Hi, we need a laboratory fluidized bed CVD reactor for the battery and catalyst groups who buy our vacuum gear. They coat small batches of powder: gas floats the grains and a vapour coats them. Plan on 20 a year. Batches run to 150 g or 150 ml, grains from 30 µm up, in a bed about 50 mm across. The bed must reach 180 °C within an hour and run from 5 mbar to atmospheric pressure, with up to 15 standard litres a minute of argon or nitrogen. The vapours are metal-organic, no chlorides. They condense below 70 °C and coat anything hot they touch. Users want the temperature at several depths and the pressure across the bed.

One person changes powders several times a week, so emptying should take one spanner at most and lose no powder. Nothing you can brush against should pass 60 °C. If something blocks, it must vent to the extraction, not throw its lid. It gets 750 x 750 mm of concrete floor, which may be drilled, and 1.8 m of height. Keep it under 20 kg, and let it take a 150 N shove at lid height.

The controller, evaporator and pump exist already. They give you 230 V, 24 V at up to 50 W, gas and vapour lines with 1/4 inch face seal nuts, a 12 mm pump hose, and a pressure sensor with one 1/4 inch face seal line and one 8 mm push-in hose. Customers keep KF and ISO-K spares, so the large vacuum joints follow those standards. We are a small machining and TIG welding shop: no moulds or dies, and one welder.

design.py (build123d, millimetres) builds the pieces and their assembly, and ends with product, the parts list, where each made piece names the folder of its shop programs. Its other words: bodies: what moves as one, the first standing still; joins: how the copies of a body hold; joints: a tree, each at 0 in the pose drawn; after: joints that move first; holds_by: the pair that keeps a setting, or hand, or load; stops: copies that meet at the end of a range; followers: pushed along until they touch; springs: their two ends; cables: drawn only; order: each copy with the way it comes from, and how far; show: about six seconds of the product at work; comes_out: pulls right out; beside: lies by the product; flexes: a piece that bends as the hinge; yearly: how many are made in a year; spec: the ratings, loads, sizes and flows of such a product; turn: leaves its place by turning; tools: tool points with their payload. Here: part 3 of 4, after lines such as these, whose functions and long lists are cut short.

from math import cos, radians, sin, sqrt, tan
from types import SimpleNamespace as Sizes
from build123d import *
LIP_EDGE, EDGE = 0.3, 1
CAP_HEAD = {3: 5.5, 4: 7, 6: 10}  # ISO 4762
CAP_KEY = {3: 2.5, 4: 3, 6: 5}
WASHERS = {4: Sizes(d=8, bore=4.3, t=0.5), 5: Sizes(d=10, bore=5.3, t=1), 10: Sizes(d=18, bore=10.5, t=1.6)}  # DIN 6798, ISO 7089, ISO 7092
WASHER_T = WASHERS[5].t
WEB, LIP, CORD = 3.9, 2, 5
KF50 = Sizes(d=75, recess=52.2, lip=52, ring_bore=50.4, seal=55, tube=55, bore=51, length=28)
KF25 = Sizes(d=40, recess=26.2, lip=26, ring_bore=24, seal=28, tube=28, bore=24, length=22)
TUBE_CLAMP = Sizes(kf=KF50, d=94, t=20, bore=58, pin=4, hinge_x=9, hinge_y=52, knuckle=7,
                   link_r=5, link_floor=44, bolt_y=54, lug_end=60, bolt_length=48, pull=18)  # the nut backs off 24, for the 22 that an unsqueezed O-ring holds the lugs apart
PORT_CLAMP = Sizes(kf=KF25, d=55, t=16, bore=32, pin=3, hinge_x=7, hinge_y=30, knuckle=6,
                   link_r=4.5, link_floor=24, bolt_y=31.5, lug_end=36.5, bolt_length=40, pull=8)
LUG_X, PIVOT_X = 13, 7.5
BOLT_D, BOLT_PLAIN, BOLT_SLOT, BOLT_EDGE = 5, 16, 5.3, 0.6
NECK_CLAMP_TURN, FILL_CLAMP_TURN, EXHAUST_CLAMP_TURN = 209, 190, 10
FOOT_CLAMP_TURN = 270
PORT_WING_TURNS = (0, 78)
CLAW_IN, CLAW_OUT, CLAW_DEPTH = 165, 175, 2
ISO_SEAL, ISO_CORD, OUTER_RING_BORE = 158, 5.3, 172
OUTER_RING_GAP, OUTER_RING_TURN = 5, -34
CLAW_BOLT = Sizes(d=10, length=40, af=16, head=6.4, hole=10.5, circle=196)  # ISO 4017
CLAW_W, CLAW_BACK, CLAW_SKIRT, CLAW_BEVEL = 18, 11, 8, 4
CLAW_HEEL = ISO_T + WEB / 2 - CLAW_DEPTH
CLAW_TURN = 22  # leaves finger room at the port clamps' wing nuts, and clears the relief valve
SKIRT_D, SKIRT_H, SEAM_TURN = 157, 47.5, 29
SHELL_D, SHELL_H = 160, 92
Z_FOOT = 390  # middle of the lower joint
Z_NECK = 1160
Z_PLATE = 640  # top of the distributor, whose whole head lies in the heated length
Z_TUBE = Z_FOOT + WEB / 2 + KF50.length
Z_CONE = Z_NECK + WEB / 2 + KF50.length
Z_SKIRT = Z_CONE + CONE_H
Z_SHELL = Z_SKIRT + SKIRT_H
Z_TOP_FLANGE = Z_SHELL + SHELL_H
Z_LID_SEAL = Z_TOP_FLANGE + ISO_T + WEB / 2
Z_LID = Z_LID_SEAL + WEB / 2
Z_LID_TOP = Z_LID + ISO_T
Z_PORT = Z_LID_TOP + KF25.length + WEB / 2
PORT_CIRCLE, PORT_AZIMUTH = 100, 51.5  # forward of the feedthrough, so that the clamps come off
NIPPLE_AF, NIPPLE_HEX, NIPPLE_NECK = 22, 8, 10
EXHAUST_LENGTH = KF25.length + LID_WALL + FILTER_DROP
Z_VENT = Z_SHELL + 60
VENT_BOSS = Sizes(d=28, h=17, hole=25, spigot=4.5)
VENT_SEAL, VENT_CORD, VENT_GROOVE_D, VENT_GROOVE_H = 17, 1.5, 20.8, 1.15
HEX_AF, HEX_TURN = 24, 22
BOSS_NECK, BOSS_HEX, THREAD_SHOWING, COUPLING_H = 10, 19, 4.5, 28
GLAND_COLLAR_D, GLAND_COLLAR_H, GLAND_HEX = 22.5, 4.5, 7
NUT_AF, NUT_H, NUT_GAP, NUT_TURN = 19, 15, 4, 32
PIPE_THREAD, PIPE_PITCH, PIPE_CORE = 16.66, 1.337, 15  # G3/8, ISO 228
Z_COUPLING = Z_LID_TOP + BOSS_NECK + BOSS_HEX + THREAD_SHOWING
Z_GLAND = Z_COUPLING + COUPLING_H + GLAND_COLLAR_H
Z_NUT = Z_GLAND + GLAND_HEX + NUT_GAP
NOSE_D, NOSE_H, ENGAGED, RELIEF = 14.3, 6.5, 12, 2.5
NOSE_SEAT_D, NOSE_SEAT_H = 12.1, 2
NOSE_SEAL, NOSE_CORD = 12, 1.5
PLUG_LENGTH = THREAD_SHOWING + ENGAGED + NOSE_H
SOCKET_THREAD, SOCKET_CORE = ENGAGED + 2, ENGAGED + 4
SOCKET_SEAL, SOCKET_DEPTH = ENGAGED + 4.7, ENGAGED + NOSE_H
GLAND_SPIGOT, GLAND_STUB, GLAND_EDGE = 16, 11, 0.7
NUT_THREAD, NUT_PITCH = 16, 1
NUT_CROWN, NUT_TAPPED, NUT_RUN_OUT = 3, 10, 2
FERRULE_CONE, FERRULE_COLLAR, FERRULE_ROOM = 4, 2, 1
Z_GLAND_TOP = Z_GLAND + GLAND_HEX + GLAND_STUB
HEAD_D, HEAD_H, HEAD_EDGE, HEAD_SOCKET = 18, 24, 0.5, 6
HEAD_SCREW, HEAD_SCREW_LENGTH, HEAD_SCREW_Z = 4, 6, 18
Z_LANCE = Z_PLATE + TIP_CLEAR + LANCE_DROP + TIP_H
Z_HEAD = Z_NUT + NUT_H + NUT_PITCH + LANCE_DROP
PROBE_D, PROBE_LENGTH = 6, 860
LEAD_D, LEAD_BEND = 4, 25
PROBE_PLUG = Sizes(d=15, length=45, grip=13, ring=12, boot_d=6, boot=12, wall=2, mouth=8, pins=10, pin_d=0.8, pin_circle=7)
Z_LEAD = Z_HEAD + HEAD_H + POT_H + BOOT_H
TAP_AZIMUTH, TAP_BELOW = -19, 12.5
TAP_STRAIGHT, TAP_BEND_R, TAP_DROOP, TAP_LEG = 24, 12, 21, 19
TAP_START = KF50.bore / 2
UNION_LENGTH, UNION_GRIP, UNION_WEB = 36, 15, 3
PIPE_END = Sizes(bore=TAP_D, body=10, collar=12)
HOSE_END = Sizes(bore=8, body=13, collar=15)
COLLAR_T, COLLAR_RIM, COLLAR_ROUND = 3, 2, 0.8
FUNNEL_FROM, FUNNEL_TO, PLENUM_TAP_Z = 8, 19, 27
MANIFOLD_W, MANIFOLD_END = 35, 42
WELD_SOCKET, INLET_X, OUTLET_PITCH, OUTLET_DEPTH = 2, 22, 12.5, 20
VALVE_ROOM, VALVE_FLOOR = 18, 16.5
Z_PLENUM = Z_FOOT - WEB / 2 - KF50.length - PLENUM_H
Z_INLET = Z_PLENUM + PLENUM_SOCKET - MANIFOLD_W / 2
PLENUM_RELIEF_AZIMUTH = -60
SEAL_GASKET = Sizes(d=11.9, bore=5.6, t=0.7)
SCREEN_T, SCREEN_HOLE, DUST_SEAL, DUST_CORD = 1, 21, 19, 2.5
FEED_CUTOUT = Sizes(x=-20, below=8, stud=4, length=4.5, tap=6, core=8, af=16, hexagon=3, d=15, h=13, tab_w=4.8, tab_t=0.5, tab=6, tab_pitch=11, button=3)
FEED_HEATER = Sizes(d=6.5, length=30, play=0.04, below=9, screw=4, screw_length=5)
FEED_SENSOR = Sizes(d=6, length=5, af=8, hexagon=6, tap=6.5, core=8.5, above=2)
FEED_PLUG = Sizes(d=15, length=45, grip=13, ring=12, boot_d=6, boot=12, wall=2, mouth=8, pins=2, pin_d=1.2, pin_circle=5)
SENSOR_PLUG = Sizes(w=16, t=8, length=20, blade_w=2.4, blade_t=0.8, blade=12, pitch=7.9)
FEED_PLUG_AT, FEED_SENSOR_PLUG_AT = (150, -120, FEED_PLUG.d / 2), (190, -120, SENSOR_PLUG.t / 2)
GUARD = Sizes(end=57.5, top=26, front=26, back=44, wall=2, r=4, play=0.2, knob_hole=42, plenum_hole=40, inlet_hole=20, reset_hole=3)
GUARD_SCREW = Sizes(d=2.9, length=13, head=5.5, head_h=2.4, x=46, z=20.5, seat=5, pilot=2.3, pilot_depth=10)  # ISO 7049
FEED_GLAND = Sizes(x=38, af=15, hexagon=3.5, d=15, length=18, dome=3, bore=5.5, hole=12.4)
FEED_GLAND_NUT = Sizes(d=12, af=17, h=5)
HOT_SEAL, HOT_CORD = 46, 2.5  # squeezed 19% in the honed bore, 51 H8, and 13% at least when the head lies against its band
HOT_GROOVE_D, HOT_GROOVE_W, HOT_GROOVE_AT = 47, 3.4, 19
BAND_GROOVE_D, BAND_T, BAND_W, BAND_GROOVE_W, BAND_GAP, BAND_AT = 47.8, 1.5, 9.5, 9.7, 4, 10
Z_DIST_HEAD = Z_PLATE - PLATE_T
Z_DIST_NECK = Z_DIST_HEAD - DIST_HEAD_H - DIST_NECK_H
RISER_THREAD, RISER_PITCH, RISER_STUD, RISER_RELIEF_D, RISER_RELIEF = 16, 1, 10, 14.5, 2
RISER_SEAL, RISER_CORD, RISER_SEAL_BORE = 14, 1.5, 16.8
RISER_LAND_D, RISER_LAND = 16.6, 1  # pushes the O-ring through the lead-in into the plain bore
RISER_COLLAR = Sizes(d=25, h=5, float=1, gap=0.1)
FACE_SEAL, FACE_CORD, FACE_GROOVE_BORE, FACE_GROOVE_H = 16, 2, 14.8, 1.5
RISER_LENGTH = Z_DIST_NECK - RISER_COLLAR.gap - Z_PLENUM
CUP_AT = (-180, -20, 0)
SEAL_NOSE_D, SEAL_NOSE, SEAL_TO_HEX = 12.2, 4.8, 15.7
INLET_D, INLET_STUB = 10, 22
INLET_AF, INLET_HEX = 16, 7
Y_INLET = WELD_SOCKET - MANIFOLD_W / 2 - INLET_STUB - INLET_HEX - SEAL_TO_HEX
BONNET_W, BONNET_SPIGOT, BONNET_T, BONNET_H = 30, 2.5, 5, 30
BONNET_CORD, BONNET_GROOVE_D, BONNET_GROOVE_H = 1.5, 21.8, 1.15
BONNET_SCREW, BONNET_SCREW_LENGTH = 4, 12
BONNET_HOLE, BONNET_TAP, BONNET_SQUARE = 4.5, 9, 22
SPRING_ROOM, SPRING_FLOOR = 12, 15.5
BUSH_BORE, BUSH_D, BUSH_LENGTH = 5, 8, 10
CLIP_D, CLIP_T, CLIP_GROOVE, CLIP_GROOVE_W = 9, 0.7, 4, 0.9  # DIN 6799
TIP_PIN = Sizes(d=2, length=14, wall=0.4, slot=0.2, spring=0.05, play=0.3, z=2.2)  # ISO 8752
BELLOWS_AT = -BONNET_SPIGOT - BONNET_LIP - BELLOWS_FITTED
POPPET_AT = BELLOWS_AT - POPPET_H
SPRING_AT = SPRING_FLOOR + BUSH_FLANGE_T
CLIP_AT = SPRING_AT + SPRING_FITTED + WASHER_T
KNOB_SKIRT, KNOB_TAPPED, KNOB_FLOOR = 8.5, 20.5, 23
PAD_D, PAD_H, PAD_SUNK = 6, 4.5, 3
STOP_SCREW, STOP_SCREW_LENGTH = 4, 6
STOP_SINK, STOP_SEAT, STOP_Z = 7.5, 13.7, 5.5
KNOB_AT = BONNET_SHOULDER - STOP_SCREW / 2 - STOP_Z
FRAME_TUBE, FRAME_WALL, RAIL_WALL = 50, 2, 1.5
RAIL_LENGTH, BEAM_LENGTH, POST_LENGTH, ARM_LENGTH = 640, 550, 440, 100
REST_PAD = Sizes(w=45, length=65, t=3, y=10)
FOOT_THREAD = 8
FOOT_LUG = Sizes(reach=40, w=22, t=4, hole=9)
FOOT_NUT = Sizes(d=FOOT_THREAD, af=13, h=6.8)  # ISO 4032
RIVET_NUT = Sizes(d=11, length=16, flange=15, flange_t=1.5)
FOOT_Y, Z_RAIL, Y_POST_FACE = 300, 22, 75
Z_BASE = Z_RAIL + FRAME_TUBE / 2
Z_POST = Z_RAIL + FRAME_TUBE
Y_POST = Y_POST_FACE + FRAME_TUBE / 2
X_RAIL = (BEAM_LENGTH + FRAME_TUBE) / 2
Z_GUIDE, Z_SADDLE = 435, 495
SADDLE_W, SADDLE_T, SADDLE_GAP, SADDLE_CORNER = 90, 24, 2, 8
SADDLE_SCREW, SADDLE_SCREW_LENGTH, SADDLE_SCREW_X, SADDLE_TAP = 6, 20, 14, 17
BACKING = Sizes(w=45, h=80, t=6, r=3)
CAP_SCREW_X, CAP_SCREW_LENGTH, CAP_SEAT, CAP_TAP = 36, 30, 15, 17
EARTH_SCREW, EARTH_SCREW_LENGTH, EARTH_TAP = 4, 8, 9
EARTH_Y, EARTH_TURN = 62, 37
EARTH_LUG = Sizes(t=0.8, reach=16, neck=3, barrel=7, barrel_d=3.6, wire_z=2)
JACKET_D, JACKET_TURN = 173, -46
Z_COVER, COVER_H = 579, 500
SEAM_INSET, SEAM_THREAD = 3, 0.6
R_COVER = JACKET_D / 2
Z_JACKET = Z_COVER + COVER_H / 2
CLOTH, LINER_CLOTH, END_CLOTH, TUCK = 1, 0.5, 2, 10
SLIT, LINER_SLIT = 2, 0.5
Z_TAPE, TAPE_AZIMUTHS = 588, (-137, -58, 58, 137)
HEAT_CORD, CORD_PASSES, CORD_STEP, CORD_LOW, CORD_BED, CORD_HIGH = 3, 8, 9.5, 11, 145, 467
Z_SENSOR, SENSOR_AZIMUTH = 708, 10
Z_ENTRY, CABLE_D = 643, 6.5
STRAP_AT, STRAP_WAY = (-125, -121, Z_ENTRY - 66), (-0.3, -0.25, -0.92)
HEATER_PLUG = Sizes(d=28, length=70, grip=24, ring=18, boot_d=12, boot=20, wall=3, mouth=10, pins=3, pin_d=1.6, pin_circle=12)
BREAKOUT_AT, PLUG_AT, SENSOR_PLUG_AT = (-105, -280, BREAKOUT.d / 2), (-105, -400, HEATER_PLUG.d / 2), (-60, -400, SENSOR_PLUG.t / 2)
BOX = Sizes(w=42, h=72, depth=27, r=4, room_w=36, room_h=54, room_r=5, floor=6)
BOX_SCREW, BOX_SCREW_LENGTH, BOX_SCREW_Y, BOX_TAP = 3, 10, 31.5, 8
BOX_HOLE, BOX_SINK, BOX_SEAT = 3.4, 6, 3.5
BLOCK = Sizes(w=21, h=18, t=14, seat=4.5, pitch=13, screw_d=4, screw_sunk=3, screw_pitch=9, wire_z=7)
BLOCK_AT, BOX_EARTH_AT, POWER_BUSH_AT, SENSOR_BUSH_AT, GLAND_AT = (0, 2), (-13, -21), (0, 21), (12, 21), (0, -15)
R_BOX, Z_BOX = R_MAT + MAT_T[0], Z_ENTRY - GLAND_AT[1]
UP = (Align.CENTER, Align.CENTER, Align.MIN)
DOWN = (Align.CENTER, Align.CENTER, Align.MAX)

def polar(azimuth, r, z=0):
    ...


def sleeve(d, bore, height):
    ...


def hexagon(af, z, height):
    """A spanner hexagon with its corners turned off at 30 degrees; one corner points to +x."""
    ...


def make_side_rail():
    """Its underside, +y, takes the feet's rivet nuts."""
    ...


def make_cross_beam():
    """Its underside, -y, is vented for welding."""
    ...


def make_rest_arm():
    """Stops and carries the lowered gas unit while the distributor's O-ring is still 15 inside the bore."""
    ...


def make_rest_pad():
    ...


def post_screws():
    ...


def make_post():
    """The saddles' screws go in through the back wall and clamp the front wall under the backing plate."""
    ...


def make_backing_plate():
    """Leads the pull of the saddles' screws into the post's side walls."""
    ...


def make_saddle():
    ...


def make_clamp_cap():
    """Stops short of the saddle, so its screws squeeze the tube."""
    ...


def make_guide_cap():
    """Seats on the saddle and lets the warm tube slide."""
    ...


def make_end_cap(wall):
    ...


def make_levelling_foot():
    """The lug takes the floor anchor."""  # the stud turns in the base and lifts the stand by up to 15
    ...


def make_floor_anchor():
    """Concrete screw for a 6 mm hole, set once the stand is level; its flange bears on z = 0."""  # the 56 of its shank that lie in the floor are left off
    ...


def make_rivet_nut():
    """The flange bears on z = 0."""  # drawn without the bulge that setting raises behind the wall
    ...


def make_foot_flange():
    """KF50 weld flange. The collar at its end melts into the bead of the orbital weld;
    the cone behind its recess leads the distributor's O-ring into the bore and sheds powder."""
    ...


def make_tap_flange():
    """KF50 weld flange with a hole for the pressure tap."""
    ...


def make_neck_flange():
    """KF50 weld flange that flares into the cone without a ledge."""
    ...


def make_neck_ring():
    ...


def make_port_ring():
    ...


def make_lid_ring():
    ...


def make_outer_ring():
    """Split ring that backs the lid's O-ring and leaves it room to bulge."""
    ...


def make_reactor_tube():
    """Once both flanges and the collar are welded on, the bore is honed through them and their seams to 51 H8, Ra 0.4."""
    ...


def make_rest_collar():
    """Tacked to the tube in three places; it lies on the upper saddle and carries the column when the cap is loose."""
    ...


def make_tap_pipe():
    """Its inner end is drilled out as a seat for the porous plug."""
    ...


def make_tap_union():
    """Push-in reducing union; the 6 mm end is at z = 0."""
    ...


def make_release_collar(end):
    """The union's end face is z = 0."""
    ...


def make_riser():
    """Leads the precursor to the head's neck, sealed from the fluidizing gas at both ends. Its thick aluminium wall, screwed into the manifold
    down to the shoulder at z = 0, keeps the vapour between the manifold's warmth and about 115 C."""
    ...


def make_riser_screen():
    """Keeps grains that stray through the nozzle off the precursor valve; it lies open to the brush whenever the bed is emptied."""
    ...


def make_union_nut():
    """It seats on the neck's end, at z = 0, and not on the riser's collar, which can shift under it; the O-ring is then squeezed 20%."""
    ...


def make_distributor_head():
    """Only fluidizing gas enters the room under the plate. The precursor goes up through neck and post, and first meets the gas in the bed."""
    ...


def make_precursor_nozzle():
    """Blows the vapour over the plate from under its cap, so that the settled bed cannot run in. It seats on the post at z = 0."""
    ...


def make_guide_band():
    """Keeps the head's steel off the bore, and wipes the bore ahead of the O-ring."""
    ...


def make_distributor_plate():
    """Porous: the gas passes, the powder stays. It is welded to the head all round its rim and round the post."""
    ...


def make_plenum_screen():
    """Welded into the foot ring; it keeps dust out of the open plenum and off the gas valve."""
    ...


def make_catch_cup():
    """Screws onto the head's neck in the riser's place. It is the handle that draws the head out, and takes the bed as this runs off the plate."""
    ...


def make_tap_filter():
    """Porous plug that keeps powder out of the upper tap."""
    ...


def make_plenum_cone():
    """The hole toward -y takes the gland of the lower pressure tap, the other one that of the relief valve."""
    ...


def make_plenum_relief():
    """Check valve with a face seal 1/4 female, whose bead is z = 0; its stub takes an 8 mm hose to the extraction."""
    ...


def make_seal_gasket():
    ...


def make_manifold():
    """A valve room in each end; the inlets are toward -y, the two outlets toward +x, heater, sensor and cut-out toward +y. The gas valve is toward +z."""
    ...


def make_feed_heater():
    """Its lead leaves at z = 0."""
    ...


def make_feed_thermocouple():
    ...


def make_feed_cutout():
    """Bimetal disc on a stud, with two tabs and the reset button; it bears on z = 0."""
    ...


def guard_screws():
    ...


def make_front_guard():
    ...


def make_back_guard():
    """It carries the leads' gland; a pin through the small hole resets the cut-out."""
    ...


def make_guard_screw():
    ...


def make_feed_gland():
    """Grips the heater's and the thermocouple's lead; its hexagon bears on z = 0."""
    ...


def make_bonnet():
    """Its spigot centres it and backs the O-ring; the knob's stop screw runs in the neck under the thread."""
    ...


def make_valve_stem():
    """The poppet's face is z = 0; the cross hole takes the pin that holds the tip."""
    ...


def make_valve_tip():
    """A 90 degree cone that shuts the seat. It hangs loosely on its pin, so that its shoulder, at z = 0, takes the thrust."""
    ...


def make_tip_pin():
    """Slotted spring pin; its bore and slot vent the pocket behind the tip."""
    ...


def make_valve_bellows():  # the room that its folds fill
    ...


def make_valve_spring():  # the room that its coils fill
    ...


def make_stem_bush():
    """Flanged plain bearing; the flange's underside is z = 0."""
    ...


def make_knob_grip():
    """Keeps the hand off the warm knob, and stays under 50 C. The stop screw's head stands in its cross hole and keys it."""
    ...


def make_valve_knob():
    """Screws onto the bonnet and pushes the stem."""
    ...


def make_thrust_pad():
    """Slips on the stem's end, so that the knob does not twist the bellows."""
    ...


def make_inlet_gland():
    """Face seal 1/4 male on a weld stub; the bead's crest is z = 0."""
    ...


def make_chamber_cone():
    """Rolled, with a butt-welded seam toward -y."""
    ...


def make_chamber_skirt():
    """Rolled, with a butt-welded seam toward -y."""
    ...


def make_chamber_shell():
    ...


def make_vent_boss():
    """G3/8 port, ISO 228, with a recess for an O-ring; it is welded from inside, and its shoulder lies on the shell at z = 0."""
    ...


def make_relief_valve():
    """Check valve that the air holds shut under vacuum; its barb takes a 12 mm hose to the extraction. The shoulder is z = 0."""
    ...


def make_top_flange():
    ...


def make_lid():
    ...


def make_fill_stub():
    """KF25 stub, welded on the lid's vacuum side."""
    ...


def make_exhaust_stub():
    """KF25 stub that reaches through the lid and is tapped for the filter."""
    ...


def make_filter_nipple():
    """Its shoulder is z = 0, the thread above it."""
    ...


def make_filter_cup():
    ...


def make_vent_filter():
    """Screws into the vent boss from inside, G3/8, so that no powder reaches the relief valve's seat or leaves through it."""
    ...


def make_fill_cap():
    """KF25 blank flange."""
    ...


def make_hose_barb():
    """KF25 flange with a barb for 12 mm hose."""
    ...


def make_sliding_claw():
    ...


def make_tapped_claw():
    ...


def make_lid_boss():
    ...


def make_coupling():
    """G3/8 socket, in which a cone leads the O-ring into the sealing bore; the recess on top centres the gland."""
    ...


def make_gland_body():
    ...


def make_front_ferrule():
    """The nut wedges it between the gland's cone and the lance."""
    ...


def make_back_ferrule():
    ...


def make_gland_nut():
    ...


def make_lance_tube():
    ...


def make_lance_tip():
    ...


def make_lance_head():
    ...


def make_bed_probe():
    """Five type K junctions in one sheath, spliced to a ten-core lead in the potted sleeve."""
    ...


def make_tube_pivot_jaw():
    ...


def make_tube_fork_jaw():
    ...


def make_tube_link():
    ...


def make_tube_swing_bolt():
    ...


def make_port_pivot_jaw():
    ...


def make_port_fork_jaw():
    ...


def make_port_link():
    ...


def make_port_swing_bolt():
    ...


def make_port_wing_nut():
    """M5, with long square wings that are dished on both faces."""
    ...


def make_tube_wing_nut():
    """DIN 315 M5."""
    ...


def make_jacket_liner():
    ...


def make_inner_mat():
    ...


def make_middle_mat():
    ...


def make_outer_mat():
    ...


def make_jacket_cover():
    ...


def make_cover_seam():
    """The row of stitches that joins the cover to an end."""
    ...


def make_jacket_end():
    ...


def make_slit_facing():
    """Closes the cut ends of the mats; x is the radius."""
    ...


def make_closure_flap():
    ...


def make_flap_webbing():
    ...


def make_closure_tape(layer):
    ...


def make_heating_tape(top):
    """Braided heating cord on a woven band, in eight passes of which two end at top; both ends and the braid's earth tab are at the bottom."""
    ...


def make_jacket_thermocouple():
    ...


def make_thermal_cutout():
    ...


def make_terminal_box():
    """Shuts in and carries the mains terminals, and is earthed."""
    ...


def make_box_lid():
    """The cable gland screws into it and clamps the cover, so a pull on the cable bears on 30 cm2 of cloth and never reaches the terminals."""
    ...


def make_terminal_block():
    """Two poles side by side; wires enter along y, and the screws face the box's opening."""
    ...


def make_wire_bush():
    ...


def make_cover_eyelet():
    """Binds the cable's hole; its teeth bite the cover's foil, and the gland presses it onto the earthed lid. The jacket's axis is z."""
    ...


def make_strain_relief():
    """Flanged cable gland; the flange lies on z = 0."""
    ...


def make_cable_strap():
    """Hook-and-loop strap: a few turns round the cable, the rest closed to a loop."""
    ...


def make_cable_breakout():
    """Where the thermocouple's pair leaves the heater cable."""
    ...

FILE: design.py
def make_sensor_plug():
    """Miniature thermocouple plug, EN 50212; the lead enters at z = 0."""
    p = SENSOR_PLUG
    with BuildPart() as plug:
        Box(p.w, p.t, p.length, align=UP)
        fillet(plug.edges().filter_by(Axis.Y), 2 * EDGE)
        with GridLocations(p.pitch, 0, 2, 1):
            Box(p.blade_w, p.blade_t, p.length + p.blade, align=UP)
    return plug.part


def make_plug(p):
    """Round plug with boot, grip and coupling ring; the cable enters at z = 0."""
    with BuildPart() as plug:
        Cone(p.boot_d / 2, p.grip / 2 - p.wall, p.boot, align=UP)
        with Locations((0, 0, p.length)):
            Cylinder(p.grip / 2, p.length - p.boot, align=DOWN)
            Cylinder(p.d / 2, p.ring, align=DOWN)
            Hole(p.d / 2 - p.wall, p.mouth)
        with Locations((0, 0, p.length - p.mouth)):
            with PolarLocations(p.pin_circle / 2, p.pins):
                Cylinder(p.pin_d / 2, p.mouth - p.wall, align=UP)
    return plug.part


def make_earth_lug():
    with BuildPart() as lug:
        with BuildSketch():
            Circle(WASHERS[EARTH_SCREW].d / 2)
            Rectangle(EARTH_LUG.neck, EARTH_LUG.reach, align=(Align.CENTER, Align.MAX))
        extrude(amount=EARTH_LUG.t)
        with BuildSketch(Plane.XZ.offset(EARTH_LUG.reach)):
            with Locations((0, EARTH_LUG.wire_z)):
                Circle(EARTH_LUG.barrel_d / 2)
        extrude(amount=-EARTH_LUG.barrel)
        Hole(WASHERS[EARTH_SCREW].bore / 2)
    return lug.part


def make_cap_screw(d, length):
    """ISO 4762."""
    with BuildPart() as screw:
        Cylinder(d / 2, length, align=DOWN)
        Cylinder(CAP_HEAD[d] / 2, d, align=UP)
        with BuildSketch(Plane.XY.offset(d)):
            RegularPolygon(CAP_KEY[d] / 2, 6, major_radius=False)
        extrude(amount=-d / 2, mode=Mode.SUBTRACT)
    return screw.part


def make_hex_bolt(sizes):
    """ISO 4017."""
    with BuildPart() as bolt:
        Cylinder(sizes.d / 2, sizes.length, align=DOWN)
        add(hexagon(sizes.af, 0, sizes.head))
    return bolt.part


def make_set_screw(d, length):
    """ISO 4026."""
    with BuildPart() as screw:
        Cylinder(d / 2, length, align=DOWN)
        with BuildSketch():
            RegularPolygon(d / 4, 6, major_radius=False)
        extrude(amount=-d / 2, mode=Mode.SUBTRACT)
    return screw.part


def make_hex_nut(sizes):
    with BuildPart() as nut:
        add(hexagon(sizes.af, 0, sizes.h))
        Hole(sizes.d / 2)
    return nut.part


def make_washer(d):
    return sleeve(WASHERS[d].d, WASHERS[d].bore, WASHERS[d].t)


def make_dowel(d, length):
    """ISO 2338."""
    with BuildPart() as pin:
        Cylinder(d / 2, length, align=UP)
        chamfer(pin.edges().filter_by(GeomType.CIRCLE), d / 10)
    return pin.part


def make_stem_clip():
    """DIN 6799."""
    with BuildPart() as clip:
        add(sleeve(CLIP_D, CLIP_GROOVE, CLIP_T))
        Box(CLIP_D, 0.8 * CLIP_GROOVE, CLIP_T, align=(Align.MIN, Align.CENTER, Align.MIN), mode=Mode.SUBTRACT)
    return clip.part


def make_o_ring(bore, cord):
    with BuildPart() as ring:
        Torus((bore + cord) / 2, cord / 2)
    return ring.part


# Places


def level(z, turn=0):
    return Pos(0, 0, z) * Rot(0, 0, turn)


def point(place, *local):
    return list((place * Pos(*local)).position)


def heading(place, *local):
    return list((place * Pos(*local)).position - place.position)


OVER = Rot(0, 180, 0)
TO_FRONT, TO_BACK, TO_RIGHT, TO_LEFT = Rot(90, 0, 0), Rot(-90, 0, 0), Rot(0, 90, 0), Rot(0, -90, 0)
FILL = Pos(polar(-PORT_AZIMUTH, PORT_CIRCLE / 2, Z_PORT))
EXHAUST = Pos(polar(PORT_AZIMUTH, PORT_CIRCLE / 2, Z_PORT))
FILTER = EXHAUST * level(-WEB / 2 - EXHAUST_LENGTH)
TUBE_CLAMPS = [level(Z_FOOT, FOOT_CLAMP_TURN), level(Z_NECK, NECK_CLAMP_TURN) * OVER]
PORT_CLAMPS = [FILL * level(0, FILL_CLAMP_TURN), EXHAUST * level(0, EXHAUST_CLAMP_TURN)]
TAP_FLANGE = level(Z_NECK - WEB / 2, TAP_AZIMUTH)
TAP = TAP_FLANGE * Pos(0, -TAP_START, -TAP_BELOW)
TAP_END = TAP * Pos(0, -TAP_STRAIGHT, -TAP_BEND_R) * Rot(TAP_DROOP, 0, 0) * Pos(0, UNION_GRIP - TAP_LEG, TAP_BEND_R) * TO_FRONT
MANIFOLD = Pos(-OUTLET_PITCH / 2, 0, Z_INLET)
VALVES = [MANIFOLD * way * level(MANIFOLD_END) for way in (TO_LEFT, TO_RIGHT)]
INLETS = [MANIFOLD * Pos(x, Y_INLET, 0) * TO_BACK for x in (-INLET_X, INLET_X)]
PLENUM_TAP = Pos(0, EDGE - TAP_START - INLET_STUB - INLET_HEX - SEAL_TO_HEX, Z_PLENUM + PLENUM_TAP_Z) * TO_BACK
PLENUM_VENT = Rot(0, 0, PLENUM_RELIEF_AZIMUTH) * PLENUM_TAP
HEATER_END = MANIFOLD * Pos(0, FEED_HEATER.length / 2, -FEED_HEATER.below) * TO_BACK
SENSOR_SEAT = MANIFOLD * Pos(0, MANIFOLD_W / 2, FEED_SENSOR.above) * TO_BACK
CUTOUT_SEAT = MANIFOLD * Pos(FEED_CUTOUT.x, MANIFOLD_W / 2, -FEED_CUTOUT.below) * TO_BACK
LEAD_EXIT = MANIFOLD * Pos(FEED_GLAND.x, GUARD.back, 0) * TO_BACK
FEET = [Pos(x, y, 0) * level(0, turn) for x, turn in ((-X_RAIL, 0), (X_RAIL, 180)) for y in (-FOOT_Y, FOOT_Y)]
EARTH = Pos(0, EARTH_Y, Z_SADDLE + SADDLE_T / 2) * Rot(0, 0, EARTH_TURN)
CLAWS = [level(Z_TOP_FLANGE + CLAW_DEPTH, CLAW_TURN + turn) * Pos(CLAW_BOLT.circle / 2, 0, 0) * Rot(180, 0, 0) for turn in (0, 90, 180, 270)]
WRAP = Rot(0, 0, JACKET_TURN)
JACKET = WRAP * level(Z_JACKET)
ENTRY = WRAP * Pos(0, -R_COVER, Z_ENTRY) * TO_FRONT * Rot(0, 0, 30)
BOX_BACK = WRAP * Pos(0, -R_BOX, Z_BOX) * TO_FRONT
BOX_FLOOR = BOX_BACK * level(BOX.floor)
BOX_EARTH = BOX_FLOOR * Pos(*BOX_EARTH_AT)
LUGS = [EARTH, BOX_EARTH * level(0, 90), BOX_EARTH * level(EARTH_LUG.t, 180)]
LUG_TOPS = [place * level(EARTH_LUG.t) for place in (LUGS[0], LUGS[2])]
BREAKOUT_END = Pos(BREAKOUT_AT) * TO_FRONT


def pin_places(c):
    return [Pos(x, y, -c.t / 2) for x, y in ((-c.hinge_x, c.hinge_y), (c.hinge_x, c.hinge_y), (-PIVOT_X, -c.bolt_y))]


def on_bolt(c, x):
    return Pos(x, -c.bolt_y, 0) * TO_RIGHT


if __name__ == "__main__":
    side_rail, saddle, foot, end_cap = make_side_rail(), make_saddle(), make_levelling_foot(), make_end_cap(RAIL_WALL)
    tape, jacket_end, facing = make_heating_tape(CORD_BED), make_jacket_end(), make_slit_facing()
    box_screw, bonnet_screw = make_cap_screw(BOX_SCREW, BOX_SCREW_LENGTH), make_cap_screw(BONNET_SCREW, BONNET_SCREW_LENGTH)
    assembly = Compound(children=[
        Pos(0, Y_POST, Z_BASE) * Rot(90, 90, 0) * make_cross_beam(),  # Cross beam-1
        *[Pos(x, 0, Z_BASE) * TO_BACK * side_rail for x in (-X_RAIL, X_RAIL)],  # Side rail
        Pos(0, Y_POST, Z_POST) * make_post(),  # Post-1
        Pos(0, Y_POST_FACE - ARM_LENGTH / 2, Z_BASE) * TO_BACK * make_rest_arm(),  # Rest arm-1
        Pos(0, REST_PAD.y, Z_POST) * make_rest_pad(),  # Rest pad-1
        *[place * foot for place in FEET],  # Levelling foot
        *[place * Pos(FOOT_LUG.reach, 0, FOOT_LUG.t) * make_floor_anchor() for place in FEET],  # Floor anchor
        *[place * level(Z_RAIL) * make_rivet_nut() for place in FEET],  # Rivet nut
        *[place * level(Z_RAIL - RIVET_NUT.flange_t) * OVER * make_hex_nut(FOOT_NUT) for place in FEET],  # Foot lock nut
        *[Pos(x, 0, Z_BASE) * way * level(RAIL_LENGTH / 2) * end_cap for x in (-X_RAIL, X_RAIL) for way in (TO_FRONT, TO_BACK)],  # Rail cap
        Pos(0, Y_POST_FACE - ARM_LENGTH, Z_BASE) * TO_FRONT * end_cap,  # Rail cap-5
        Pos(0, Y_POST, Z_POST + POST_LENGTH) * make_end_cap(FRAME_WALL),  # Post cap-1
        Pos(0, Y_POST_FACE + FRAME_WALL, (Z_GUIDE + Z_SADDLE) / 2) * TO_BACK * make_backing_plate(),  # Backing plate-1
        *[level(z) * saddle for z in (Z_GUIDE, Z_SADDLE)],  # Saddle
        *[Pos(x, Y_POST_FACE + FRAME_WALL + BACKING.t, Z_POST + z) * TO_BACK * make_cap_screw(SADDLE_SCREW, SADDLE_SCREW_LENGTH) for x, z in post_screws()],  # Saddle screw
        level(Z_GUIDE) * make_guide_cap(),  # Guide cap-1
        level(Z_SADDLE) * make_clamp_cap(),  # Clamp cap-1
        *[Pos(x, -CAP_SEAT, z) * TO_FRONT * make_cap_screw(SADDLE_SCREW, CAP_SCREW_LENGTH) for z in (Z_GUIDE, Z_SADDLE) for x in (-CAP_SCREW_X, CAP_SCREW_X)],  # Cap screw
        *[place * make_earth_lug() for place in LUGS],  # Earth lug
        *[place * make_washer(EARTH_SCREW) for place in LUG_TOPS],  # Earth washer
        *[place * level(WASHERS[EARTH_SCREW].t) * make_cap_screw(EARTH_SCREW, EARTH_SCREW_LENGTH) for place in LUG_TOPS],  # Earth screw
        *[place * make_sliding_claw() for place in CLAWS],  # Sliding claw
        *[place * level(-2 * CLAW_HEEL, 180) * OVER * make_tapped_claw() for place in CLAWS],  # Tapped claw
        *[place * level(CLAW_BACK) * make_washer(CLAW_BOLT.d) for place in CLAWS],  # Claw washer
        *[place * level(CLAW_BACK + WASHERS[CLAW_BOLT.d].t) * make_hex_bolt(CLAW_BOLT) for place in CLAWS],  # Claw bolt

        level(Z_TUBE) * make_reactor_tube(),  # Reactor tube-1
        level(Z_SADDLE + SADDLE_T / 2) * make_rest_collar(),  # Rest collar-1
        *[level(Z_FOOT) * way * level(WEB / 2) * make_foot_flange() for way in (Rot(), OVER)],  # Foot flange

        TAP_FLANGE * OVER * make_tap_flange(),  # Tap flange-1
        TAP * make_tap_pipe(),  # Tap pipe-1
        TAP * TO_FRONT * make_tap_filter(),  # Tap filter-1
        TAP_END * make_tap_union(),  # Tap union-1
        TAP_END * level(COLLAR_T) * OVER * make_release_collar(PIPE_END),  # Pipe release collar-1
        TAP_END * level(UNION_LENGTH - COLLAR_T) * make_release_collar(HOSE_END),  # Hose release collar-1
        level(Z_FOOT) * make_neck_ring(),  # Foot ring-1
        level(Z_FOOT) * make_plenum_screen(),  # Plenum screen-1
        level(Z_FOOT + SCREEN_T + DUST_CORD / 2) * make_o_ring(DUST_SEAL, DUST_CORD),  # Dust ring-1
        level(Z_PLENUM) * make_riser(),  # Riser-1
        level(Z_PLENUM - RISER_LAND - RISER_RELIEF / 2) * make_o_ring(RISER_SEAL, RISER_CORD),  # Riser O-ring-1
        level(Z_PLENUM + RISER_LENGTH) * make_riser_screen(),  # Riser screen-1
        level(Z_DIST_NECK - (RISER_COLLAR.gap + FACE_GROOVE_H) / 2) * make_o_ring(FACE_SEAL, FACE_CORD),  # Union O-ring-1
        level(Z_DIST_NECK) * make_union_nut(),  # Union nut-1
        level(Z_DIST_HEAD) * make_distributor_head(),  # Distributor head-1
        level(Z_DIST_HEAD - BAND_AT) * make_guide_band(),  # Guide band-1
        level(Z_DIST_HEAD - HOT_GROOVE_AT) * make_o_ring(HOT_SEAL, HOT_CORD),  # Distributor O-ring-1
        level(Z_DIST_HEAD) * make_distributor_plate(),  # Distributor plate-1
        level(Z_PLATE) * make_precursor_nozzle(),  # Precursor nozzle-1
        Pos(CUP_AT) * make_catch_cup(),  # Catch cup-1
        *[level(z) * make_o_ring(KF50.seal, CORD) for z in (Z_FOOT, Z_NECK)],  # Tube O-ring
        level(Z_PLENUM) * make_plenum_cone(),  # Plenum cone-1
        MANIFOLD * TO_LEFT * make_manifold(),  # Manifold-1
        *[place * make_inlet_gland() for place in (*INLETS, PLENUM_TAP, PLENUM_VENT)],  # Inlet gland
        PLENUM_VENT * OVER * make_seal_gasket(),  # Seal gasket-1
        PLENUM_VENT * OVER * level(SEAL_GASKET.t) * make_plenum_relief(),  # Plenum relief-1
        HEATER_END * make_feed_heater(),  # Feed heater-1
        MANIFOLD * OVER * level(FEED_HEATER.below + (FEED_HEATER.d - FEED_HEATER.play) / 2 + FEED_HEATER.screw_length) * make_set_screw(FEED_HEATER.screw, FEED_HEATER.screw_length),  # Feed set screw-1
        SENSOR_SEAT * make_feed_thermocouple(),  # Feed thermocouple-1
        CUTOUT_SEAT * make_feed_cutout(),  # Feed cutout-1
        MANIFOLD * make_front_guard(),  # Front guard-1
        MANIFOLD * make_back_guard(),  # Back guard-1
        *[MANIFOLD * Pos(x, -GUARD_SCREW.seat, z) * TO_FRONT * make_guard_screw() for x, z in guard_screws()],  # Guard screw
        LEAD_EXIT * make_feed_gland(),  # Feed gland-1
        LEAD_EXIT * level(-GUARD.wall) * OVER * make_hex_nut(FEED_GLAND_NUT),  # Feed gland nut-1
        Pos(FEED_PLUG_AT) * TO_FRONT * make_plug(FEED_PLUG),  # Feed plug-1
        *[place * make_bonnet() for place in VALVES],  # Bonnet
        *[place * level(-BONNET_GROOVE_H / 2) * make_o_ring(VALVE_ROOM, BONNET_CORD) for place in VALVES],  # Bonnet O-ring
        *[place * spot * level(BONNET_T) * bonnet_screw for place in VALVES for spot in GridLocations(BONNET_SQUARE, BONNET_SQUARE, 2, 2)],  # Bonnet screw
        *[place * level(BELLOWS_AT) * make_valve_bellows() for place in VALVES],  # Valve bellows
        *[place * level(POPPET_AT) * make_valve_stem() for place in VALVES],  # Valve stem
        *[place * level(POPPET_AT) * make_valve_tip() for place in VALVES],  # Valve tip
        *[place * level(POPPET_AT + TIP_PIN.z) * TO_FRONT * make_tip_pin() for place in VALVES],  # Tip pin
        *[place * level(SPRING_FLOOR) * make_stem_bush() for place in VALVES],  # Stem bush
        *[place * level(SPRING_AT) * make_valve_spring() for place in VALVES],  # Valve spring
        *[place * level(CLIP_AT - WASHER_T) * make_washer(BUSH_BORE) for place in VALVES],  # Stem washer
        *[place * level(CLIP_AT) * make_stem_clip() for place in VALVES],  # Stem clip
        *[place * level(KNOB_AT) * make_valve_knob() for place in VALVES],  # Valve knob
        *[place * level(KNOB_AT) * make_knob_grip() for place in VALVES],  # Knob grip
        *[place * level(KNOB_AT + KNOB_FLOOR + PAD_SUNK - PAD_H) * make_thrust_pad() for place in VALVES],  # Thrust pad
        *[place * Pos(0, -STOP_SEAT, KNOB_AT + STOP_Z) * TO_FRONT * make_cap_screw(STOP_SCREW, STOP_SCREW_LENGTH) for place in VALVES],  # Stop screw

        level(Z_NECK) * make_neck_ring(),  # Neck ring-1
        level(Z_NECK + WEB / 2) * make_neck_flange(),  # Neck flange-1
        level(Z_CONE, SEAM_TURN) * make_chamber_cone(),  # Chamber cone-1
        level(Z_SKIRT, SEAM_TURN) * make_chamber_skirt(),  # Chamber skirt-1
        level(Z_SHELL) * make_chamber_shell(),  # Chamber shell-1
        Pos(0, SHELL_D / 2, Z_VENT) * TO_BACK * make_vent_boss(),  # Vent boss-1
        Pos(0, SHELL_D / 2 + VENT_BOSS.h - VENT_GROOVE_H / 2, Z_VENT) * TO_BACK * make_o_ring(VENT_SEAL, VENT_CORD),  # Vent O-ring-1
        Pos(0, SHELL_D / 2 + VENT_BOSS.h, Z_VENT) * TO_BACK * make_relief_valve(),  # Relief valve-1
        Pos(0, SHELL_D / 2 - VENT_BOSS.spigot, Z_VENT) * TO_BACK * make_vent_filter(),  # Vent filter-1
        level(Z_TOP_FLANGE) * make_top_flange(),  # Top flange-1
        level(Z_LID_SEAL) * make_lid_ring(),  # Lid ring-1
        level(Z_LID_SEAL) * make_o_ring(ISO_SEAL, ISO_CORD),  # Lid O-ring-1
        level(Z_LID_SEAL, OUTER_RING_TURN) * make_outer_ring(),  # Outer ring-1

        level(Z_LID) * make_lid(),  # Lid-1
        FILL * level(-WEB / 2) * OVER * make_fill_stub(),  # Fill stub-1
        EXHAUST * level(-WEB / 2) * OVER * make_exhaust_stub(),  # Exhaust stub-1
        *[place * make_port_ring() for place in (FILL, EXHAUST)],  # Port ring
        *[place * make_o_ring(KF25.seal, CORD) for place in (FILL, EXHAUST)],  # Port O-ring
        FILL * level(WEB / 2) * make_fill_cap(),  # Fill cap-1
        EXHAUST * level(WEB / 2) * make_hose_barb(),  # Hose barb-1
        FILTER * make_filter_nipple(),  # Filter nipple-1
        FILTER * level(-NIPPLE_HEX - NIPPLE_NECK) * make_filter_cup(),  # Filter cup-1
        level(Z_LID_TOP) * make_lid_boss(),  # Lid boss-1
        level(Z_COUPLING, HEX_TURN) * make_coupling(),  # Coupling-1
        level(Z_COUPLING + SOCKET_DEPTH - NOSE_SEAT_H / 2) * make_o_ring(NOSE_SEAL, NOSE_CORD),  # Coupling O-ring-1
        level(Z_GLAND, HEX_TURN) * make_gland_body(),  # Gland body-1
        level(Z_GLAND_TOP) * make_front_ferrule(),  # Front ferrule-1
        level(Z_GLAND_TOP + FERRULE_COLLAR) * make_back_ferrule(),  # Back ferrule-1
        level(Z_NUT, NUT_TURN) * make_gland_nut(),  # Gland nut-1
        level(Z_LANCE) * make_lance_tube(),  # Lance tube-1
        level(Z_LANCE) * make_lance_tip(),  # Lance tip-1
        level(Z_HEAD) * make_lance_head(),  # Lance head-1
        level(Z_HEAD + HEAD_H) * make_bed_probe(),  # Bed probe-1
        Pos(0, HEAD_D / 2, Z_HEAD + HEAD_SCREW_Z) * TO_BACK * make_set_screw(HEAD_SCREW, HEAD_SCREW_LENGTH),  # Probe screw-1
        Pos(0, 2 * LEAD_BEND, Z_LEAD) * OVER * make_plug(PROBE_PLUG),  # Probe plug-1

        *[place * make_tube_pivot_jaw() for place in TUBE_CLAMPS],  # Tube pivot jaw
        *[place * make_tube_fork_jaw() for place in TUBE_CLAMPS],  # Tube fork jaw
        *[place * Pos(0, TUBE_CLAMP.hinge_y, 0) * make_tube_link() for place in TUBE_CLAMPS],  # Tube link
        *[place * spot * make_dowel(TUBE_CLAMP.pin, TUBE_CLAMP.t) for place in TUBE_CLAMPS for spot in pin_places(TUBE_CLAMP)],  # Tube pin
        *[place * Pos(-PIVOT_X, -TUBE_CLAMP.bolt_y, 0) * make_tube_swing_bolt() for place in TUBE_CLAMPS],  # Tube swing bolt
        *[place * on_bolt(TUBE_CLAMP, LUG_X) * make_washer(BOLT_D) for place in TUBE_CLAMPS],  # Washer
        *[place * on_bolt(TUBE_CLAMP, LUG_X + WASHER_T) * make_tube_wing_nut() for place in TUBE_CLAMPS],  # Tube wing nut
        *[place * make_port_pivot_jaw() for place in PORT_CLAMPS],  # Port pivot jaw
        *[place * make_port_fork_jaw() for place in PORT_CLAMPS],  # Port fork jaw
        *[place * Pos(0, PORT_CLAMP.hinge_y, 0) * make_port_link() for place in PORT_CLAMPS],  # Port link
        *[place * spot * make_dowel(PORT_CLAMP.pin, PORT_CLAMP.t) for place in PORT_CLAMPS for spot in pin_places(PORT_CLAMP)],  # Port pin
        *[place * Pos(-PIVOT_X, -PORT_CLAMP.bolt_y, 0) * make_port_swing_bolt() for place in PORT_CLAMPS],  # Port swing bolt
        *[place * on_bolt(PORT_CLAMP, LUG_X) * make_washer(BOLT_D) for place in PORT_CLAMPS],  # Washer
        *[place * on_bolt(PORT_CLAMP, LUG_X + WASHER_T) * level(0, turn) * make_port_wing_nut() for place, turn in zip(PORT_CLAMPS, PORT_WING_TURNS)],  # Port wing nut

        JACKET * make_jacket_liner(),  # Jacket liner-1
        *[WRAP * level(Z_TAPE, azimuth) * tape for azimuth in TAPE_AZIMUTHS[:-1]],  # Heating tape
        WRAP * level(Z_TAPE, TAPE_AZIMUTHS[-1]) * make_heating_tape(CORD_HIGH),  # Long heating tape-1
        WRAP * level(Z_SENSOR, SENSOR_AZIMUTH) * make_jacket_thermocouple(),  # Jacket thermocouple-1
        WRAP * level(Z_SENSOR, -SENSOR_AZIMUTH) * make_thermal_cutout(),  # Thermal cutout-1
        JACKET * make_inner_mat(),  # Inner mat-1
        JACKET * make_middle_mat(),  # Middle mat-1
        JACKET * make_outer_mat(),  # Outer mat-1
        BOX_BACK * make_terminal_box(),  # Terminal box-1
        BOX_BACK * level(BOX.depth) * make_box_lid(),  # Box lid-1
        BOX_FLOOR * Pos(*BLOCK_AT) * make_terminal_block(),  # Terminal block-1
        BOX_FLOOR * Pos(*BLOCK_AT, BLOCK.seat) * box_screw,  # Box screw-1
        BOX_BACK * Pos(0, -BOX_SCREW_Y, BOX.depth + BOX_SEAT) * box_screw,  # Box screw-2
        BOX_BACK * Pos(0, BOX_SCREW_Y, BOX.depth + BOX_SEAT) * box_screw,  # Box screw-3
        *[BOX_FLOOR * Pos(*place) * make_wire_bush() for place in (POWER_BUSH_AT, SENSOR_BUSH_AT)],  # Wire bush
        *[JACKET * Pos(side * (SLIT + CLOTH) / 2, 0, 0) * Location(Plane.YZ) * facing for side in (-1, 1)],  # Slit facing
        *[JACKET * way * level(COVER_H / 2) * jacket_end for way in (OVER, Rot())],  # Jacket end
        JACKET * make_jacket_cover(),  # Jacket cover-1
        *[JACKET * level(side * (COVER_H / 2 - SEAM_INSET)) * make_cover_seam() for side in (-1, 1)],  # Cover seam
        JACKET * make_closure_tape(0),  # Loop tape-1
        JACKET * make_closure_tape(1),  # Hook tape-1
        JACKET * make_flap_webbing(),  # Flap webbing-1
        JACKET * make_closure_flap(),  # Closure flap-1
        ENTRY * make_strain_relief(),  # Strain relief-1
        WRAP * level(Z_ENTRY) * make_cover_eyelet(),  # Cover eyelet-1
        Pos(STRAP_AT) * make_cable_strap(),  # Cable strap-1
        Pos(PLUG_AT) * TO_FRONT * make_plug(HEATER_PLUG),  # Heater plug-1
        BREAKOUT_END * make_cable_breakout(),  # Cable breakout-1
        *[Pos(place) * TO_FRONT * make_sensor_plug() for place in (SENSOR_PLUG_AT, FEED_SENSOR_PLUG_AT)],  # Sensor plug
    ])


# Materials and bought parts

WETTED, HARDWARE, PROFILE, MILLED = "stainless steel 316L", "stainless steel 304", "aluminium 6063-T6", "aluminium 6061-T6"
GLASS_CLOTH = "fabric"  # woven E-glass, aluminised on the cover, good for 450 C
GLASS_MAT = "felt"  # needled E-glass mat, good for 550 C
MATS = ("Inner mat", "Middle mat", "Outer mat")
BRIGHT, BLASTED = "polished stainless steel", "bead blasted stainless steel"
UNION = "push-in reducing union 8 to 6 mm"


def made(material, finish, *names):
    return {name: {"folder": name.lower().replace(" ", "_"), "material": material, "finish": finish} for name in names}


def bought(name, material, finish, grams):
    return {"bought": name, "material": material, "finish": finish, "grams": grams}


def stainless(name):
    return {"bought": name, "material": HARDWARE, "finish": "stainless steel"}


def cap_screw(d, length):
    return stainless(f"ISO4762 M{d}x{length}")


def o_ring(bore, cord, compound="FKM"):
    return {"bought": f"ORING {bore}x{cord}", "material": f"rubber {compound}"}


def thread(male, d, pitch, z0, z1):
    return {"male": male, "d": d, "pitch": pitch, "from": [0, 0, z0], "to": [0, 0, z1]}


PIECES = {
    **made(PROFILE, "aluminium", "Cross beam", "Side rail", "Post", "Rest arm"),
    **made(MILLED, "aluminium", "Saddle", "Guide cap", "Clamp cap", "Backing plate", "Outer ring", "Riser", "Union nut", "Terminal box", "Box lid"),
    **made(MILLED, "polished aluminium", "Tube pivot jaw", "Tube fork jaw", "Port pivot jaw", "Port fork jaw"),
    **made(HARDWARE, "stainless steel", "Tube link", "Port link", "Tube swing bolt", "Port swing bolt", "Sliding claw", "Tapped claw", "Valve spring"),
    **made(WETTED, BRIGHT, "Reactor tube", "Foot flange", "Tap flange", "Tap pipe", "Rest collar", "Vent boss", "Distributor head", "Plenum cone", "Manifold", "Inlet gland",
           "Neck ring", "Top flange", "Lid ring", "Lid", "Port ring", "Fill cap", "Hose barb", "Filter nipple", "Lid boss", "Coupling", "Gland body", "Gland nut",
           "Lance tube", "Lance tip", "Lance head", "Bonnet", "Valve stem", "Valve bellows", "Precursor nozzle"),
    **made(MILLED, "black anodised aluminium", "Valve knob"),
    **made("PA12", "black plastic", "Knob grip", "Front guard", "Back guard"),
    **made("PP ESD", "black plastic", "Catch cup"),
    **made("PEEK", "#c8b48c plastic", "Valve tip"),
    **made("phosphor bronze", "bronze", "Thrust pad"),
    **made(WETTED, BLASTED, "Neck flange", "Chamber cone", "Chamber skirt", "Chamber shell", "Fill stub", "Exhaust stub"),
    **made("PTFE", "white plastic", "Front ferrule", "Back ferrule"),
    **made(GLASS_CLOTH, "white fabric", "Jacket liner", "Jacket end", "Slit facing"),
    **made(GLASS_CLOTH, "polished aluminium", "Jacket cover"),
    **made(GLASS_CLOTH, "grey fabric", "Closure flap"),
    **made(GLASS_MAT, "white felt", *MATS),
    "Foot ring": {"folder": "neck_ring", "material": WETTED, "finish": BRIGHT},
    "Box screw": cap_screw(BOX_SCREW, BOX_SCREW_LENGTH),
    "Guard screw": stainless(f"TAPPING {GUARD_SCREW.d}x{GUARD_SCREW.length}"),
    "Feed set screw": stainless(f"ISO4026 M{FEED_HEATER.screw}x{FEED_HEATER.screw_length}"),
    "Saddle screw": cap_screw(SADDLE_SCREW, SADDLE_SCREW_LENGTH),
    "Cap screw": cap_screw(SADDLE_SCREW, CAP_SCREW_LENGTH),
    "Earth screw": cap_screw(EARTH_SCREW, EARTH_SCREW_LENGTH),
    "Bonnet screw": cap_screw(BONNET_SCREW, BONNET_SCREW_LENGTH),
    "Stop screw": {"bought": f"ISO4762 M{STOP_SCREW}x{STOP_SCREW_LENGTH}", "material": "steel", "finish": "nickel"},  # class 10.9
    "Probe screw": stainless(f"ISO4026 M{HEAD_SCREW}x{HEAD_SCREW_LENGTH}"),
    "Foot lock nut": stainless(f"ISO4032 M{FOOT_THREAD}"),
    "Claw bolt": {"bought": f"ISO4017 M{CLAW_BOLT.d}x{CLAW_BOLT.length}", "material": "steel", "finish": "nickel"},  # class 8.8
    "Claw washer": bought(f"small washer M{CLAW_BOLT.d}, ISO 7092", HARDWARE, "stainless steel", 2),
    "Stem washer": stainless(f"ISO7089 M{BUSH_BORE}"),
    "Washer": stainless(f"ISO7089 M{BOLT_D}"),
    "Stem clip": {"bought": f"DIN6799 {CLIP_GROOVE}"},
    "Tip pin": bought(f"slotted spring pin {TIP_PIN.d} x {TIP_PIN.length}, ISO 8752", "stainless steel 301", "stainless steel", 0.2),
    "Tube pin": stainless(f"ISO2338 {TUBE_CLAMP.pin}x{TUBE_CLAMP.t}"),
    "Port pin": stainless(f"ISO2338 {PORT_CLAMP.pin}x{PORT_CLAMP.t}"),
    "Tube O-ring": o_ring(KF50.seal, CORD),
    "Port O-ring": o_ring(KF25.seal, CORD),
    "Lid O-ring": o_ring(ISO_SEAL, ISO_CORD),
    "Coupling O-ring": o_ring(NOSE_SEAL, NOSE_CORD),
    "Vent O-ring": o_ring(VENT_SEAL, VENT_CORD),
    "Bonnet O-ring": o_ring(VALVE_ROOM, BONNET_CORD),
    "Riser O-ring": o_ring(RISER_SEAL, RISER_CORD),
    "Union O-ring": o_ring(FACE_SEAL, FACE_CORD),
    "Dust ring": o_ring(DUST_SEAL, DUST_CORD),
    "Distributor O-ring": o_ring(HOT_SEAL, HOT_CORD, "FFKM"),
    "Tube wing nut": {"bought": f"DIN315 M{BOLT_D}", "material": "steel", "finish": "nickel"},
    "Port wing nut": bought("wing nut M5 with square wings, nickel plated", "steel", "nickel", 9),
    "Levelling foot": bought("levelling foot 40 with fixing lug, M8 x 40", "steel", "zinc steel", 72),
    "Floor anchor": bought("concrete screw anchor 7.5 x 60 with hexagon flange head", "steel", "zinc steel", 8),  # what stands above the floor; the whole screw weighs about 23 g
    "Rest pad": bought("self-adhesive rubber pad 65 x 45 x 3", "rubber NBR", "black rubber", 11),
    "Rivet nut": bought("knurled blind rivet nut M8, flat head", "steel", "zinc steel", 5),
    **{name: bought(f"ribbed plug for square tube 50 x {wall}", "LDPE", "black plastic", 9) for name, wall in (("Rail cap", RAIL_WALL), ("Post cap", FRAME_WALL))},
    "Earth washer": bought("serrated lock washer DIN 6798 A 4.3", "stainless steel 304", "stainless steel", 0.2),
    "Earth lug": bought("crimp ring terminal M4, 1 mm2", "copper", "tin", 1),
    "Distributor plate": bought("porous sintered 316L filter disc 50 x 3 with centre hole 12.1, 10 um pores", "sintered stainless steel", BLASTED, 30),
    "Plenum screen": bought("porous sintered 316L wire mesh disc 50.3 x 21 x 1, 10 um pores", "sintered stainless steel", BLASTED, 8),
    "Riser screen": bought("porous sintered 316L wire mesh disc 12 x 1, 20 um pores", "sintered stainless steel", BLASTED, 0.5),
    "Guide band": {**bought("PTFE guide strip 9.5 x 1.5", "PTFE", "white plastic", 5), "flexible": True},
    "Relief valve": bought("relief check valve G3/8 with 12 mm barb, FKM seat, vacuum tight, opens at 7 mbar", WETTED, "stainless steel", 95),
    "Plenum relief": bought("relief check valve with face seal 1/4 female and 8 mm hose stub, FKM seat, vacuum tight, opens at 0.4 bar", WETTED, "stainless steel", 60),
    "Seal gasket": bought("face seal gasket 1/4, silver plated", WETTED, "stainless steel", 0.5),
    "Feed cutout": bought("bimetal thermal cut-out 95 C with M4 stud, manual reset, 24 V DC 5 A", "ceramic steatite", "white ceramic", 8),
    "Feed gland": bought("cable gland M12 x 1.5 with strain relief for two leads", "PA6", "black plastic", 4),
    "Feed gland nut": bought("lock nut M12 x 1.5 for cable glands", "PA6", "black plastic", 1),
    "Feed heater": bought("cartridge heater 6.5 x 30, 24 V 40 W", HARDWARE, "stainless steel", 6),
    "Feed thermocouple": bought("screw-in type K thermocouple M6 with screened type K lead", HARDWARE, "stainless steel", 4),
    "Feed plug": bought("round plug, 2 poles, 24 V 4 A", "PA6", "black plastic", 10),
    "Sensor plug": bought("miniature thermocouple plug with type K contacts", "PA6", "green plastic", 4),
    "Filter cup": bought("pleated porous sintered 316L fibre filter 40 x 100 with weld stub, 310 cm2, 5 um pores", "sintered stainless steel", BLASTED, 90),
    "Vent filter": bought("pleated porous sintered 316L fibre filter 40 x 50 with G3/8 stud, 145 cm2, 5 um pores", "sintered stainless steel", BLASTED, 70),
    "Tap filter": bought("porous sintered 316L filter plug 4 x 4, 10 um pores", "sintered stainless steel", BLASTED, 0.3),
    "Tap union": bought(UNION, "PBT", "black plastic", 6),
    "Pipe release collar": bought(UNION, "acetal (POM)", "#1f62e0 plastic", 0.3),
    "Hose release collar": bought(UNION, "acetal (POM)", "#1f62e0 plastic", 0.4),
    "Stem bush": bought("flanged sintered bronze bush 5 x 8 x 10", "sintered bronze", "bronze", 2.5),
    "Bed probe": bought(f"five-point type K thermocouple probe {PROBE_D} x {PROBE_LENGTH}, junctions 12 apart from the tip up, with lead", "stainless steel 316", "stainless steel", 140),
    "Probe plug": bought("round plug, 10 poles, with type K contacts", "PA6", "green plastic", 12),
    "Heating tape": bought("heating tape 50 V 52 W, nichrome in woven glass, with earth braid over 90%", GLASS_CLOTH, "#c9b99a fabric", 25),
    "Long heating tape": bought("heating tape 80 V 84 W, nichrome in woven glass, with earth braid over 90%", GLASS_CLOTH, "#c9b99a fabric", 45),
    "Jacket thermocouple": bought("type K thermocouple in a sew-on glass cloth pad, with screened type K lead", GLASS_CLOTH, "green fabric", 2),
    "Thermal cutout": bought("bimetal thermal cut-out 250 C, 250 V 6 A, self-holding", "ceramic steatite", "white ceramic", 3),
    "Terminal block": bought("ceramic terminal block, 2 poles, 250 V 10 A", "ceramic steatite", "white ceramic", 13),
    "Wire bush": bought("silicone grommet 7 x 9", "silicone", "red rubber", 0.3),
    "Cover seam": bought("glass sewing thread 0.6, PTFE coated", GLASS_CLOTH, "grey fabric", 0.5),
    "Loop tape": bought("loop tape 25 wide", "fabric", "grey fabric", 4),
    "Hook tape": bought("hook tape 25 wide", "fabric", "grey fabric", 4),
    "Flap webbing": bought("glass webbing 15 x 2", "fabric", "white fabric", 10),
    "Strain relief": bought("flanged cable gland M12 x 1.5 with strain relief", "PA6", "black plastic", 8),
    "Cover eyelet": bought("toothed eyelet 12.5 with washer, nickel plated", "brass C260", "nickel", 1),
    "Cable breakout": bought("heat-shrink cable breakout, two ways", "TPE", "black rubber", 2),

    "Cable strap": bought("hook-and-loop cable tie 12 x 250", "fabric", "black fabric", 3),
    "Heater plug": bought("round plug, 2 poles and earth, 250 V 10 A", "PA6", "black plastic", 45),
}
THREADS = {
    "Lid boss": [thread(True, PIPE_THREAD, PIPE_PITCH, BOSS_NECK + BOSS_HEX + RELIEF, BOSS_NECK + BOSS_HEX + PLUG_LENGTH - NOSE_H)],
    "Coupling": [thread(False, PIPE_THREAD, PIPE_PITCH, 0, SOCKET_THREAD)],
    "Gland body": [thread(True, NUT_THREAD, NUT_PITCH, GLAND_HEX + NUT_RUN_OUT, GLAND_HEX + GLAND_STUB)],
    "Gland nut": [thread(False, NUT_THREAD, NUT_PITCH, 0, NUT_TAPPED)],
